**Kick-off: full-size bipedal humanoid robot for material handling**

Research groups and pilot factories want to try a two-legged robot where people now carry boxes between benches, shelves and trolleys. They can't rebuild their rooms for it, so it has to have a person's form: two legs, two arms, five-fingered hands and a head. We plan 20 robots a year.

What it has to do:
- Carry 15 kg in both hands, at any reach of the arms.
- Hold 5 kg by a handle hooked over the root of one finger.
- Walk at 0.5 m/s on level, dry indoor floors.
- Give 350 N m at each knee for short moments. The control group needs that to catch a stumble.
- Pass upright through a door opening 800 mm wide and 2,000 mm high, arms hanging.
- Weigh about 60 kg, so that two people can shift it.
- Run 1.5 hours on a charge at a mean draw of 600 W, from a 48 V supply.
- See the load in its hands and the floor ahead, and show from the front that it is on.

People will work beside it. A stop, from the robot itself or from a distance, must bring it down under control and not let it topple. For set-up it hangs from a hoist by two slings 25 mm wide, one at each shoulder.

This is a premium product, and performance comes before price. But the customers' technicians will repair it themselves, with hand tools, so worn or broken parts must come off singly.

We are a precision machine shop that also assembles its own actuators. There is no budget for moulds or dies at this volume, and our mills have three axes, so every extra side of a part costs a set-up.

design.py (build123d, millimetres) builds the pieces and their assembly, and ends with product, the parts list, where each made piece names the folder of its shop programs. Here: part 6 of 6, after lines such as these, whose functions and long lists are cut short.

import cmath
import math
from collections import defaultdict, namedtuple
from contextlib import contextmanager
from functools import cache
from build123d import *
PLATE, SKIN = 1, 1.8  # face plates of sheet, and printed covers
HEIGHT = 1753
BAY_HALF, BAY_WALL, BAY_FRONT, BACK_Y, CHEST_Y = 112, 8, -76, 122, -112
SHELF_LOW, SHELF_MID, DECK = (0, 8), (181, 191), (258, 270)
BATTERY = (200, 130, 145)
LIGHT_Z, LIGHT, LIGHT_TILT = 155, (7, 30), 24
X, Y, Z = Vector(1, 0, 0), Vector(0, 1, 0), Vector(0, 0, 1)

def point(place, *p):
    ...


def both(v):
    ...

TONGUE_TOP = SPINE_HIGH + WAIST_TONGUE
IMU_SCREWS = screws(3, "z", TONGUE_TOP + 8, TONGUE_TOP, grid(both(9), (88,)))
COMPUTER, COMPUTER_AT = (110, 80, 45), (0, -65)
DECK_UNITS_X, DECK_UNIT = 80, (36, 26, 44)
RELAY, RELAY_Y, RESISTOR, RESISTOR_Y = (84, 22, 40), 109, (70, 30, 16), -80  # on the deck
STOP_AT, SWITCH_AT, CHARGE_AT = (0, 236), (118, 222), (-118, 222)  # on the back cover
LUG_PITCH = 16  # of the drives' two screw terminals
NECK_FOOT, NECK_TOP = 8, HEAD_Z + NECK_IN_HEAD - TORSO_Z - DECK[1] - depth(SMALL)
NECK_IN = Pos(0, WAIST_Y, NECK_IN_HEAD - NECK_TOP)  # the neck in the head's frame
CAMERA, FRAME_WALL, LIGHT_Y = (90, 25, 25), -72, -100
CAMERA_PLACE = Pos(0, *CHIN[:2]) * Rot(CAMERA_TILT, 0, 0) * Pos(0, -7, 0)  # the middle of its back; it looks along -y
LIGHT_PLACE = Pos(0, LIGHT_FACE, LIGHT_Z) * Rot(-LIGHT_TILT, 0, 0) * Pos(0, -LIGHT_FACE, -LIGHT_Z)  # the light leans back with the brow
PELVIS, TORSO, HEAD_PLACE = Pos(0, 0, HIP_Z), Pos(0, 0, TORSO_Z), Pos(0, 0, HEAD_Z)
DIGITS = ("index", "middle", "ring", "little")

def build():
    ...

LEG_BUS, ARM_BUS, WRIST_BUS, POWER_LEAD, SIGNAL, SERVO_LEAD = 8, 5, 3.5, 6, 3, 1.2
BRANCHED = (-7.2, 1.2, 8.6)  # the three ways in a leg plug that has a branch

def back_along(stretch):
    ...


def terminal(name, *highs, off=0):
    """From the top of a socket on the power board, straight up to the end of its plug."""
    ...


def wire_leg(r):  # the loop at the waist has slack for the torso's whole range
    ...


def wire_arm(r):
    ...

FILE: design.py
def wire_torso(r):
    top, in_torso = SHELF_LOW[1] + BATTERY[2], lambda *points: ("torso", TORSO, *points)
    inner, side = DECK_UNITS_X - DECK_UNIT[0] / 2, DECK_UNITS_X + DECK_UNIT[0] / 2
    r.run(POWER_LEAD, in_torso((89, 90, top), (88, 91, 192), (100, 87, 224), (113, 78, 247), (117, 77, 271), (110, 79, 294), (side, 79, 303)), finish="red plastic")
    r.run(POWER_LEAD, in_torso((inner, 76, 303), (28, 75, 301), (8, 74, 288), (3, 74, 264), (6, 76, 236)), back_along(terminal("drives", off=LUG_PITCH / 2)), finish="red plastic")
    r.run(POWER_LEAD, in_torso((-24, 32, top), (-24, 33, 190), (-24, 31, 213), (-18, 43, 234), (-14, 62, 236), (-9, 74, 224)), back_along(terminal("drives", off=-LUG_PITCH / 2)))
    (x, z), behind = SWITCH_AT, BACK_Y + PLATE - 18
    r.run(SIGNAL, in_torso((86, 78, top), (87, 78, 192), (82, 77, 212), (64, 76, 221), (40, 75, 224), (25, 82, 226), (20, 87, 221)), back_along(terminal("logic", 14)))
    r.run(SIGNAL, in_torso((x, behind, z), (x, behind - 2, z), (114, 90, 222), (96, 66, 222), (66, 48, 224), (50, 44, 220)), back_along(terminal("switch")))
    r.run(ARM_BUS, in_torso((-86, 78, top), (-86, 78, 192), (-92, 79, 208), (-106, 83, 219), (-116, 93, 222), (-x, behind - 2, z), (-x, behind, z)))
    front = RELAY_Y - RELAY[1] / 2
    r.run(SIGNAL, terminal("stop"), in_torso((-43, 47, 220), (-30, 62, 238), (-12, 70, 247), (-5, 70, 262), (-6, 70, 275), (-13, 76, 287), (-19, 88, 290), (-20, front, 290)), finish="yellow plastic")
    r.run(SIGNAL, in_torso((-4, BACK_Y + PLATE - 24, STOP_AT[1]), (-4, 88, 238), (-4, 79, 250), (-4, 77, 272), (-4, 82, 284), (-4, 91, 288), (-4, front, 288)), finish="yellow plastic")  # one lead for each break contact
    r.run(SIGNAL, in_torso((2, BACK_Y + PLATE - 24, STOP_AT[1]), (2, 90, 239), (2, 83, 250), (1, 80, 271), (1, 84, 280), (2, 92, 284), (2, front, 284)), finish="yellow plastic")
    for side in both(1):  # to the radio stop and to the contactor
        r.run(SIGNAL, in_torso(*((side * u, v, 298) for u, v in ((RELAY[0] / 2, RELAY_Y), (58, RELAY_Y), (70, 103), (72, 91)))), finish="yellow plastic")
    end, z = RESISTOR[0] / 2, DECK[1] + 11
    r.run(4, terminal("resistor", 14), in_torso((-20, 85, 224), (-29, 73, 231), (-50, 60, 229), (-56, 30, 240), (-50, -9, 245), (-42, -35, 246), (-40, -43, 257), (-44, -47, 275), (-50, -55, 283), (-50, -70, 286), (-42, -78, 283), (-end, RESISTOR_Y, z)))
    r.run(SIGNAL, in_torso((end, RESISTOR_Y, z), (50, -77, 280), (61, -60, 275), (60, -20, 273), (56, 30, 273), (46, 64, 274), (26, 82, 279), (20, 92, 282), (20, front, 282)), finish="yellow plastic")  # the thermostat
    r.run(ARM_BUS, terminal("computer"), in_torso((-26, 44, 226), (-37, 40, 229), (-48, 17, 221), (-39, -3, 212), (-34, COMPUTER_AT[1] + COMPUTER[1] / 2, 212)))
    r.run(3, terminal("fan", 6), in_torso((16, 40, 214), (15, 30, 216), (13, 19, 204), (12, 20, 181), (10, 4, 167), (8, -24, 168), (8, -62, 177), (8, -82, 182), (8, -91, 174)))
    r.run(4, terminal("neck", 10, 18), in_torso((9, 86, 231), (12, 74, 233), (7, 65, 230), (5, 63, 229)), back_along(r.plug("neck")))
    _, place, *spots = r.plug("right hip roll", BRANCHED[2])  # its branch feeds the waist
    r.run(4, ("pelvis", Location(), *((-p.X, p.Y, p.Z) for p in (point(place, s) for s in spots))), ("pelvis", PELVIS, (-111, 63, 101), (-96, 59, 90), (-71, 61, 75), (-50, 60, 63), (-38, 59.5, 58.5), (-27, 59.3, 57.6), (-18.3, 56.2, 57.6)), back_along(r.plug("waist", 2.6)))
    imu = Vector(-13, IMU_SCREWS.heads[0].Y, TONGUE_TOP + 5)
    r.run(2.5, r.plug("waist", -2.6), ("pelvis", PELVIS, (-10, 56.5, 60.5), (-14, 59, 66.5), (-24, 59, 74), (-38, 63, 88), (-41, 78, 110), (-30, 87, 121), imu - X * 2, imu))
    neck = HEAD_PLACE * NECK_IN
    for d, off, end in ((4, 1.5, ((9, 3, 82), (6, -18, 90), (3, -42, 75), *(point(CAMERA_PLACE, 0, y, 0) for y in (32, 12, 0)))), (3, -2.2, ((5, 2, 110), (1, -32, 142), *(point(LIGHT_PLACE, 0, LIGHT_Y + y, LIGHT_Z + 12) for y in (30, 10, 0))))):
        r.run(d, in_torso((40 + off, -46, SHELF_MID[1] + COMPUTER[2]), (40 + off, -46, 268), (46 + off, -38, 294), (58 + off, 5, 314), (52 + off, 52, 326 + off)),
              ("head", neck, (28 + off, 56, 33 + 1.2 * off), (16 + off, 42, 34), (15 + off, 27, 35), (14 + off, 10, 48), (11 + off, 0, 80), (10 + off, 0, NECK_TOP), (10 + off, 0, NECK_TOP + 12)), ("head", HEAD_PLACE, *end))


def wire(r):
    for _ in r.sides():
        wire_leg(r)
        wire_arm(r)
    wire_torso(r)


def pose(squat=0, reach=0, elbow=0, spread=0, grip=0, thumb=0, **more):
    limb = {"hip pitch": squat, "knee": 2 * squat, "ankle pitch": -squat, "shoulder pitch": reach, "elbow": elbow, "shoulder roll": spread, "thumb 1": thumb, **{f"{d} 1": grip / (1 + (d in DIGITS[:2])) for d in DIGITS}}
    limb.update({name.replace("_", " "): value for name, value in more.items()})
    return {side + name: value for side in ("left ", "right ") for name, value in limb.items()}


def stride(lifted, standing):
    return {f"{lifted} hip pitch": 45, f"{lifted} knee": 70, f"{lifted} ankle pitch": -25, f"{lifted} hip roll": 8, f"{lifted} ankle roll": 8, f"{lifted} thigh yaw": 12,
            **{f"{standing} {joint}": 0 for joint in ("hip pitch", "knee", "ankle pitch", "hip roll", "ankle roll", "thigh yaw")}}


DOWEL_POSITIONS = {  # how closely the reamed holes lie, where two round dowels join two made pieces
    **dict.fromkeys(("Hip fork", "Hip belt case", "Hip outer cheek", "Hip bridge", "Leg hub", "Knee hub", "Knee housing", "Knee belt case", "Knee outer side", "Knee yoke",
                     "Ankle saddle", "Ankle barrel", "Elbow hub", "Elbow link"), 0.02), "Hip housing": 0.025}


def dowel_holes(piece, position):
    return {"features": [{"at": [round(c, 3) for c in hole.at + hole.way * 2], "d": hole.d, "position": position} for hole in piece.holes if hole.kind == "reamed"]}


if __name__ == "__main__":
    robot = build()
    assembly = Compound(children=[
        *robot.all("Pelvis plate"),  # Pelvis plate
        *robot.all("Bearing 608 outer"),  # Bearing 608 outer
        *robot.all("Bearing 608 inner"),  # Bearing 608 inner
        *robot.all("Hip roll motor shaft"),  # Hip roll motor shaft
        *robot.all("Rotor 50x35"),  # Rotor 50x35
        *robot.all("Hip motor can"),  # Hip motor can
        *robot.all("Stator 50x35"),  # Stator 50x35
        *robot.all("Long motor shaft"),  # Long motor shaft
        *robot.all("Rotor 50x25"),  # Rotor 50x25
        *robot.all("Encoder magnet 6"),  # Encoder magnet 6
        *robot.all("Long motor can"),  # Long motor can
        *robot.all("Wave washer 16"),  # Wave washer 16
        *robot.all("Bearing 688 outer"),  # Bearing 688 outer
        *robot.all("Bearing 688 inner"),  # Bearing 688 inner
        *robot.all("Stator 50x25"),  # Stator 50x25
        *robot.all("Cap screw M2.5x50"),  # Cap screw M2.5x50
        *robot.all("Gap pad"),  # Gap pad
        *robot.all("Motor driver"),  # Motor driver
        *robot.all("Upright motor socket"),  # Upright motor socket
        *robot.all("Motor cap"),  # Motor cap
        *robot.all("Cap screw M2x12"),  # Cap screw M2x12
        *robot.all("Leg plug"),  # Leg plug
        *robot.all("Dowel 4x12"),  # Dowel 4x12
        *robot.all("Leg reducer case"),  # Leg reducer case
        *robot.all("Leg reducer output"),  # Leg reducer output
        *robot.all("Leg reducer input"),  # Leg reducer input
        *robot.all("Leg output bearing outer"),  # Leg output bearing outer
        *robot.all("Leg output bearing inner"),  # Leg output bearing inner
        *robot.all("Leg lip seal"),  # Leg lip seal
        *robot.all("Cap screw M4x35"),  # Cap screw M4x35
        *robot.all("Lead bush"),  # Lead bush
        *robot.all("Key"),  # Key
        *robot.all("Small pulley"),  # Small pulley
        *robot.all("Set screw"),  # Set screw
        *robot.all("Large pulley"),  # Large pulley
        *robot.all("Long belt"),  # Long belt
        *robot.all("Tensioner stud"),  # Tensioner stud
        *robot.all("Tensioner roller"),  # Tensioner roller
        *robot.all("Cap screw M3x18"),  # Cap screw M3x18
        *robot.all("Dowel 3x10"),  # Dowel 3x10
        *robot.all("Long belt case"),  # Long belt case
        *robot.all("Output encoder"),  # Output encoder
        *robot.all("Cap screw M3x22"),  # Cap screw M3x22
        *robot.all("Hip guard"),  # Hip guard
        *robot.all("Cap screw M3x8"),  # Cap screw M3x8
        *robot.all("Dowel 6x14"),  # Dowel 6x14
        *robot.all("Hip fork"),  # Hip fork
        *robot.all("Cap screw M6x20"),  # Cap screw M6x20
        *robot.all("Pelvis spine"),  # Pelvis spine
        *robot.all("Cap screw M6x25"),  # Cap screw M6x25
        *robot.all("Waist housing"),  # Waist housing
        *robot.all("Short motor shaft"),  # Short motor shaft
        *robot.all("Rotor 50x12"),  # Rotor 50x12
        *robot.all("Short motor can"),  # Short motor can
        *robot.all("Stator 50x12"),  # Stator 50x12
        *robot.all("Cap screw M2.5x35"),  # Cap screw M2.5x35
        *robot.all("Motor socket"),  # Motor socket
        *robot.all("Arm plug"),  # Arm plug
        *robot.all("Waist reducer case"),  # Waist reducer case
        *robot.all("Waist reducer output"),  # Waist reducer output
        *robot.all("Waist reducer input"),  # Waist reducer input
        *robot.all("Cap screw M4x30"),  # Cap screw M4x30
        *robot.all("Cap screw M4x6"),  # Cap screw M4x6
        *robot.all("Inertial unit"),  # Inertial unit
        *robot.all("Cap screw M3x14"),  # Cap screw M3x14
        *robot.all("Ankle housing"),  # Ankle housing
        *robot.all("Ankle reducer case"),  # Ankle reducer case
        *robot.all("Ankle reducer output"),  # Ankle reducer output
        *robot.all("Ankle reducer input"),  # Ankle reducer input
        *robot.all("Belt"),  # Belt
        *robot.all("Belt case"),  # Belt case
        *robot.all("Grommet 13"),  # Grommet 13
        *robot.all("Ankle pod left"),  # Ankle pod left
        *robot.all("Cap screw M3x10"),  # Cap screw M3x10
        *robot.all("Ankle saddle"),  # Ankle saddle
        *robot.all("Cap screw M6x16"),  # Cap screw M6x16
        *robot.all("Ankle barrel"),  # Ankle barrel
        *robot.all("Medium reducer case"),  # Medium reducer case
        *robot.all("Medium reducer output"),  # Medium reducer output
        *robot.all("Medium reducer input"),  # Medium reducer input
        *robot.all("Medium output bearing outer"),  # Medium output bearing outer
        *robot.all("Medium output bearing inner"),  # Medium output bearing inner
        *robot.all("Medium lip seal"),  # Medium lip seal
        *robot.all("Cap screw M3x30"),  # Cap screw M3x30
        *robot.all("Ankle cup"),  # Ankle cup
        *robot.all("Cap screw M3x50"),  # Cap screw M3x50
        *robot.all("Bearing 6805 outer"),  # Bearing 6805 outer
        *robot.all("Bearing 6805 inner"),  # Bearing 6805 inner
        *robot.all("Dowel 5x10"),  # Dowel 5x10
        *robot.all("Cap screw M6x14"),  # Cap screw M6x14
        *robot.all("Dowel 5x12"),  # Dowel 5x12
        *robot.all("Foot outer cheek left"),  # Foot outer cheek left
        *robot.all("Button screw M5x18"),  # Button screw M5x18
        *robot.all("Foot inner cheek left"),  # Foot inner cheek left
        *robot.all("Wave washer 37"),  # Wave washer 37
        *robot.all("Foot plate"),  # Foot plate
        *robot.all("Foot wedge"),  # Foot wedge
        *robot.all("Tapping screw 2.9x13"),  # Tapping screw 2.9x13
        *robot.all("Instep plate"),  # Instep plate
        *robot.all("Tapping screw 2.9x9.5"),  # Tapping screw 2.9x9.5
        *robot.all("Cap screw M4x18"),  # Cap screw M4x18
        *robot.all("Sole"),  # Sole
        *robot.all("Shin frame"),  # Shin frame
        *robot.all("Cap screw M5x60"),  # Cap screw M5x60
        *robot.all("Cap screw M5x14"),  # Cap screw M5x14
        *robot.all("Shin socket"),  # Shin socket
        *robot.all("Panel nut"),  # Panel nut
        *robot.all("Shin vent"),  # Shin vent
        *robot.all("Shin plate"),  # Shin plate
        *robot.all("Button screw M4x8"),  # Button screw M4x8
        *robot.all("Calf plate"),  # Calf plate
        *robot.all("Knee yoke left"),  # Knee yoke left
        *robot.all("Button screw M4x5"),  # Button screw M4x5
        *robot.all("Button screw M3x5"),  # Button screw M3x5
        *robot.all("Grommet 11"),  # Grommet 11
        *robot.all("Knee housing"),  # Knee housing
        *robot.all("Knee motor shaft"),  # Knee motor shaft
        *robot.all("Rotor 60x26"),  # Rotor 60x26
        *robot.all("Knee motor can"),  # Knee motor can
        *robot.all("Stator 60x26"),  # Stator 60x26
        *robot.all("Cap screw M2.5x5"),  # Cap screw M2.5x5
        *robot.all("Knee belt"),  # Knee belt
        *robot.all("Braked motor can"),  # Braked motor can
        *robot.all("Brake body"),  # Brake body
        *robot.all("Brake disc"),  # Brake disc
        *robot.all("Cap screw M2.5x8"),  # Cap screw M2.5x8
        *robot.all("Cap screw M2.5x60"),  # Cap screw M2.5x60
        *robot.all("Knee reducer case"),  # Knee reducer case
        *robot.all("Knee reducer output"),  # Knee reducer output
        *robot.all("Knee reducer input"),  # Knee reducer input
        *robot.all("Cap screw M4x40"),  # Cap screw M4x40
        *robot.all("Wide lead bush"),  # Wide lead bush
        *robot.all("Wide small pulley"),  # Wide small pulley
        *robot.all("Wide large pulley"),  # Wide large pulley
        *robot.all("Wide belt"),  # Wide belt
        *robot.all("Wide tensioner stud"),  # Wide tensioner stud
        *robot.all("Wide tensioner roller"),  # Wide tensioner roller
        *robot.all("Cap screw M3x25"),  # Cap screw M3x25
        *robot.all("Knee hub"),  # Knee hub
        *robot.all("Dowel 4x10"),  # Dowel 4x10
        *robot.all("Knee belt case"),  # Knee belt case
        *robot.all("Knee guard left"),  # Knee guard left
        *robot.all("Cable bush"),  # Cable bush
        *robot.all("Lower thigh block"),  # Lower thigh block
        *robot.all("Thigh frame"),  # Thigh frame
        *robot.all("Cap screw M5x70"),  # Cap screw M5x70
        *robot.all("Yaw housing"),  # Yaw housing
        *robot.all("Rotor 50x14"),  # Rotor 50x14
        *robot.all("Stator 50x14"),  # Stator 50x14
        *robot.all("Upper thigh block"),  # Upper thigh block
        *robot.all("Cap screw M5x20"),  # Cap screw M5x20
        *robot.all("Thigh pod left"),  # Thigh pod left
        *robot.all("Button screw M3x6"),  # Button screw M3x6
        *robot.all("Leg hub"),  # Leg hub
        *robot.all("Lower thigh plate"),  # Lower thigh plate
        *robot.all("Upper thigh plate"),  # Upper thigh plate
        *robot.all("Knee plate"),  # Knee plate
        *robot.all("Knee back plate"),  # Knee back plate
        *robot.all("Grommet 11x43"),  # Grommet 11x43
        *robot.all("Dowel 6x12"),  # Dowel 6x12
        *robot.all("Knee outer side"),  # Knee outer side
        *robot.all("Cap screw M6x45"),  # Cap screw M6x45
        *robot.all("Cap screw M6x12"),  # Cap screw M6x12
        *robot.all("Knee inner side"),  # Knee inner side
        *robot.all("Knee outer lid"),  # Knee outer lid
        *robot.all("Knee inner lid"),  # Knee inner lid
        *robot.all("Hip bridge"),  # Hip bridge
        *robot.all("Cap screw M6x55"),  # Cap screw M6x55
        *robot.all("Hip housing left"),  # Hip housing left
        *robot.all("Hip motor shaft"),  # Hip motor shaft
        *robot.all("Hip belt case left"),  # Hip belt case left
        *robot.all("Cap screw M5x35"),  # Cap screw M5x35
        *robot.all("Hip plate left"),  # Hip plate left
        *robot.all("Button screw M3x8"),  # Button screw M3x8
        *robot.all("Cable clip 8"),  # Cable clip 8
        *robot.all("Hip outer cheek"),  # Hip outer cheek
        *robot.all("Hip inner cheek"),  # Hip inner cheek
        *robot.all("Hip disc"),  # Hip disc
        *robot.all("Hip cap left"),  # Hip cap left
        *robot.all("Dowel 6x18"),  # Dowel 6x18
        *robot.all("Ankle pod right"),  # Ankle pod right
        *robot.all("Foot outer cheek right"),  # Foot outer cheek right
        *robot.all("Foot inner cheek right"),  # Foot inner cheek right
        *robot.all("Knee yoke right"),  # Knee yoke right
        *robot.all("Knee guard right"),  # Knee guard right
        *robot.all("Thigh pod right"),  # Thigh pod right
        *robot.all("Hip housing right"),  # Hip housing right
        *robot.all("Hip belt case right"),  # Hip belt case right
        *robot.all("Hip plate right"),  # Hip plate right
        *robot.all("Hip cap right"),  # Hip cap right
        *robot.all("Waist keel"),  # Waist keel
        *robot.all("Tapping screw 2.9x19"),  # Tapping screw 2.9x19
        *robot.all("Waist hub"),  # Waist hub
        *robot.all("Cable gland"),  # Cable gland
        *robot.all("Low shelf"),  # Low shelf
        *robot.all("Bay side"),  # Bay side
        *robot.all("Cap screw M4x10"),  # Cap screw M4x10
        *robot.all("Fan mount"),  # Fan mount
        *robot.all("Fan"),  # Fan
        *robot.all("Tapping screw 2.9x22"),  # Tapping screw 2.9x22
        *robot.all("Battery"),  # Battery
        *robot.all("Cap screw M4x14"),  # Cap screw M4x14
        *robot.all("Mid shelf"),  # Mid shelf
        *robot.all("Hoop side left"),  # Hoop side left
        *robot.all("Hoop side right"),  # Hoop side right
        *robot.all("Cap screw M5x12"),  # Cap screw M5x12
        *robot.all("Cap screw M4x12"),  # Cap screw M4x12
        *robot.all("Computer"),  # Computer
        *robot.all("Board spacer"),  # Board spacer
        *robot.all("Power board"),  # Power board
        *robot.all("Deck"),  # Deck
        *robot.all("Small reducer case"),  # Small reducer case
        *robot.all("Small reducer output"),  # Small reducer output
        *robot.all("Small reducer input"),  # Small reducer input
        *robot.all("Small output bearing outer"),  # Small output bearing outer
        *robot.all("Small output bearing inner"),  # Small output bearing inner
        *robot.all("Small lip seal"),  # Small lip seal
        *robot.all("Contactor"),  # Contactor
        *robot.all("Radio stop"),  # Radio stop
        *robot.all("Safety relay"),  # Safety relay
        *robot.all("Braking resistor"),  # Braking resistor
        *robot.all("Grommet 20"),  # Grommet 20
        *robot.all("Cap screw M5x25"),  # Cap screw M5x25
        *robot.all("Shoulder housing"),  # Shoulder housing
        *robot.all("Braked motor shaft"),  # Braked motor shaft
        *robot.all("Cable clip 5"),  # Cable clip 5
        *robot.all("Cap screw M5x16"),  # Cap screw M5x16
        *robot.all("Shoulder drum"),  # Shoulder drum
        *robot.all("Flank left"),  # Flank left
        *robot.all("Flank right"),  # Flank right
        *robot.all("Chest plate"),  # Chest plate
        *robot.all("Back cover"),  # Back cover
        *robot.all("Stop button"),  # Stop button
        *robot.all("Stop button nut"),  # Stop button nut
        *robot.all("On switch"),  # On switch
        *robot.all("Charging socket"),  # Charging socket
        *robot.all("Shoulder stem"),  # Shoulder stem
        *robot.all("Shoulder cup"),  # Shoulder cup
        *robot.all("Cap screw M3x70"),  # Cap screw M3x70
        *robot.all("Arm barrel"),  # Arm barrel
        *robot.all("Arm reducer case"),  # Arm reducer case
        *robot.all("Arm reducer output"),  # Arm reducer output
        *robot.all("Arm reducer input"),  # Arm reducer input
        *robot.all("Cap screw M3x40"),  # Cap screw M3x40
        *robot.all("Shoulder ring"),  # Shoulder ring
        *robot.all("Cap screw M4x45"),  # Cap screw M4x45
        *robot.all("Grommet 9"),  # Grommet 9
        *robot.all("Collar"),  # Collar
        *robot.all("Elbow block"),  # Elbow block
        *robot.all("Elbow motor shaft"),  # Elbow motor shaft
        *robot.all("Elbow motor can"),  # Elbow motor can
        *robot.all("Elbow brake body"),  # Elbow brake body
        *robot.all("Elbow brake disc"),  # Elbow brake disc
        *robot.all("Elbow hub"),  # Elbow hub
        *robot.all("Elbow plate"),  # Elbow plate
        *robot.all("Forearm"),  # Forearm
        *robot.all("Forearm plate"),  # Forearm plate
        *robot.all("Forearm cap left"),  # Forearm cap left
        *robot.all("Button screw M5x10"),  # Button screw M5x10
        *robot.all("Wrist band"),  # Wrist band
        *robot.all("Wrist block left"),  # Wrist block left
        *robot.all("Bearing 684 outer"),  # Bearing 684 outer
        *robot.all("Bearing 684 inner"),  # Bearing 684 inner
        *robot.all("Long wrist motor shaft"),  # Long wrist motor shaft
        *robot.all("Rotor 32x18"),  # Rotor 32x18
        *robot.all("Encoder magnet 3"),  # Encoder magnet 3
        *robot.all("Long wrist motor can"),  # Long wrist motor can
        *robot.all("Wave washer 9"),  # Wave washer 9
        *robot.all("Stator 32x18"),  # Stator 32x18
        *robot.all("Cap screw M2x35"),  # Cap screw M2x35
        *robot.all("Wrist motor driver"),  # Wrist motor driver
        *robot.all("Wrist motor socket"),  # Wrist motor socket
        *robot.all("Wrist motor cap"),  # Wrist motor cap
        *robot.all("Cap screw M2x8"),  # Cap screw M2x8
        *robot.all("Wrist plug"),  # Wrist plug
        *robot.all("Dowel 2.5x8"),  # Dowel 2.5x8
        *robot.all("Long wrist reducer case"),  # Long wrist reducer case
        *robot.all("Long wrist reducer output"),  # Long wrist reducer output
        *robot.all("Long wrist reducer input"),  # Long wrist reducer input
        *robot.all("Wrist output bearing outer"),  # Wrist output bearing outer
        *robot.all("Wrist output bearing inner"),  # Wrist output bearing inner
        *robot.all("Wrist lip seal"),  # Wrist lip seal
        *robot.all("Wrist motor shaft"),  # Wrist motor shaft
        *robot.all("Rotor 25x24"),  # Rotor 25x24
        *robot.all("Wrist motor can"),  # Wrist motor can
        *robot.all("Stator 25x24"),  # Stator 25x24
        *robot.all("Cap screw M2x40"),  # Cap screw M2x40
        *robot.all("Wrist reducer case"),  # Wrist reducer case
        *robot.all("Wrist reducer output"),  # Wrist reducer output
        *robot.all("Wrist reducer input"),  # Wrist reducer input
        *robot.all("Cap screw M2.5x18"),  # Cap screw M2.5x18
        *robot.all("Dowel 3x8"),  # Dowel 3x8
        *robot.all("Wrist fork"),  # Wrist fork
        *robot.all("Wrist guard"),  # Wrist guard
        *robot.all("Palm"),  # Palm
        *robot.all("Spool"),  # Spool
        *robot.all("Bearing MR128 outer"),  # Bearing MR128 outer
        *robot.all("Bearing MR128 inner"),  # Bearing MR128 inner
        *robot.all("Digit motor"),  # Digit motor
        *robot.all("Digit motor shaft"),  # Digit motor shaft
        *robot.all("Near phalanx"),  # Near phalanx
        *robot.all("Knuckle pulley"),  # Knuckle pulley
        *robot.all("Middle phalanx"),  # Middle phalanx
        *robot.all("Finger pulley"),  # Finger pulley
        *robot.all("Finger pin"),  # Finger pin
        *robot.all("Fingertip"),  # Fingertip
        *robot.all("Knuckle pin"),  # Knuckle pin
        *robot.all("Hand controller"),  # Hand controller
        *robot.all("Palm cover"),  # Palm cover
        *robot.all("Winch keeper"),  # Winch keeper
        *robot.all("Palm bracket"),  # Palm bracket
        *robot.all("Thumb housing left"),  # Thumb housing left
        *robot.all("Thumb phalanx"),  # Thumb phalanx
        *robot.all("Tapping screw 2.9x16"),  # Tapping screw 2.9x16
        *robot.all("Thumb cover left"),  # Thumb cover left

        *robot.all("Dowel 4x8"),  # Dowel 4x8
        *robot.all("Elbow link"),  # Elbow link
        *robot.all("Cap screw M5x18"),  # Cap screw M5x18
        *robot.all("Yoke cap"),  # Yoke cap
        *robot.all("Yoke back"),  # Yoke back
        *robot.all("Forearm cap right"),  # Forearm cap right
        *robot.all("Wrist block right"),  # Wrist block right
        *robot.all("Thumb housing right"),  # Thumb housing right
        *robot.all("Thumb cover right"),  # Thumb cover right
        *robot.all("Neck base"),  # Neck base
        *robot.all("Neck"),  # Neck
        *robot.all("Rear head shell"),  # Rear head shell
        *robot.all("Head frame"),  # Head frame
        *robot.all("Camera"),  # Camera
        *robot.all("Light board"),  # Light board
        *robot.all("Face shell"),  # Face shell
        *robot.all("Visor"),  # Visor
        *robot.all("Light guide"),  # Light guide
    ])

    product = {
        "name": "Vanar Generation 1 humanoid robot",
        "yearly": 20,
        "pieces": robot.pieces, "bodies": robot.bodies, "joins": robot.joins, "joints": robot.joints, "couples": robot.couples,
        "drives": robot.drives, "tools": robot.tools, "order": robot.order,
        "tolerances": {name: dowel_holes(piece, position) for kind, position in DOWEL_POSITIONS.items() for name, piece in robot.shapes.items() if name.startswith(kind)},
        # Rails, all from the battery (48 V, 20 Ah):
        #   drives, 48 V, 12 A mean, held to 75 A in all by the computer and fused at 80 A: battery, contactor, screw terminals of the power board (10 mm2), and from there five fused buses.
        #     Each leg (6 mm2 ETFE, plugs of 60 A, slow 50 A cartridge): hip roll, hip pitch, thigh yaw, knee, ankle roll, ankle pitch. Knee, hip and ankle at their rated torque and full
        #     speed draw 38 A; the computer holds a leg to 40 A over any 10 s. The right hip roll's branch (1 mm2, 10 A fuse on its driver) feeds the waist.
        #     Each arm (1.5 mm2, 15 A): shoulder pitch and roll, arm yaw, elbow, forearm roll, and from its branch (0.75 mm2, 10 A fuse, held to 6 A) both wrist drives and the hand controller.
        #     Neck (1 mm2, 5 A). Each bus is looped through inside its plugs, so a socket and its driver carry only their own motor's current.
        #     Each motor has its own driver under its cap (17 A rated, 57 A peak in the phases), with the rotor's encoder on the board; phases (red, 1.5 mm2), thermistor (white),
        #     brake (blue) and output encoder (grey, 3.3 V) end there. The hand controller gives 12 V, 1.5 A to each of the five servos (red), and reads them on the same lead.
        #     Above 56 V the power board switches the braking resistor across this rail (12 A, fused at 15 A). If its switch stays shut, the computer sees that and opens the contactor;
        #     failing that the resistor's thermostat, in the stop loop, opens it, and last the resistor's thermal fuse goes.
        #   standby, 48 V, 0.5 A, never switched: battery (fused at 5 A), power board, and one core of each bus (0.25 mm2, resetting 1.1 A fuse) beside its CAN pair, which has 120 ohm at both ends.
        #     It feeds the logic and gates of every driver, the inertial unit and the service sockets, which are on no heavier core. With the robot off the drivers sleep and still count
        #     their rotors' turns, so each joint knows its angle at the start; they are zeroed once, in the fixture, and again only if the battery was unplugged.
        #   logic, 12 V, 5 A, from the power board: computer, fan, safety relay, radio stop, contactor coil; the computer's cable also has the five CAN pairs, and it gives 5 V to camera (USB)
        #     and light board. The on switch starts this rail, and the computer holds it until it has shut down.
        #   stop, two channels to the safety relay: stop button, radio stop, the resistor's thermostat and the on switch's second pole. The relay tells the computer at once, which lets the robot down into a crouch,
        #     and opens the contactor 3 s later whatever the computer does. The eight brakes (knees, shoulders, elbows) then fall in, and the drivers, alive on standby, short their windings.
        #     Only the radio stop's reset closes the contactor again, and only if its mirror contact shows that it has opened.
        #   charging, 54.6 V, 8 A, fused at 10 A: socket on the back to the battery's own port.
        # Leads are threaded with their contacts crimped on, which then latch in the plugs' housings. A bus or lead is drawn as one strand, with all its cores in it
        "cables": robot.cables,
        "balances": True,
        "show": [
            {"move": pose(35, 40, 30, 18, 0, -75, arm_yaw=15, forearm_roll=20, wrist_pitch=-25, wrist_deviation=10), "seconds": 1.3},
            {"move": pose(35, 40, 35, 0, 55, -55, arm_yaw=0, forearm_roll=0, wrist_pitch=5, wrist_deviation=0), "seconds": 0.7},
            {"move": {**pose(0, 20, 85, 0, 55, -55), "waist": 25, "neck": 35}, "seconds": 1.2},
            {"move": {**stride("left", "right"), "waist": 0, "neck": 0}, "seconds": 0.8},
            {"move": {**stride("right", "left"), "waist": -20, "neck": -30}, "seconds": 0.8},
            {"move": {**pose(hip_roll=0, ankle_roll=0, thigh_yaw=0, wrist_pitch=0), "waist": 0, "neck": 0}, "seconds": 1.2},
        ],
        "spec": {"size": [685, None, HEIGHT], "grams": 60000, "volts": 48, "watts": 600, "run_hours": 1.5,
                 "loads": [{"on": "Near phalanx-1", "newtons": 49, "way": [1, 0, 0]}, {"joint": "left knee", "newton_metres": 350}]},
    }
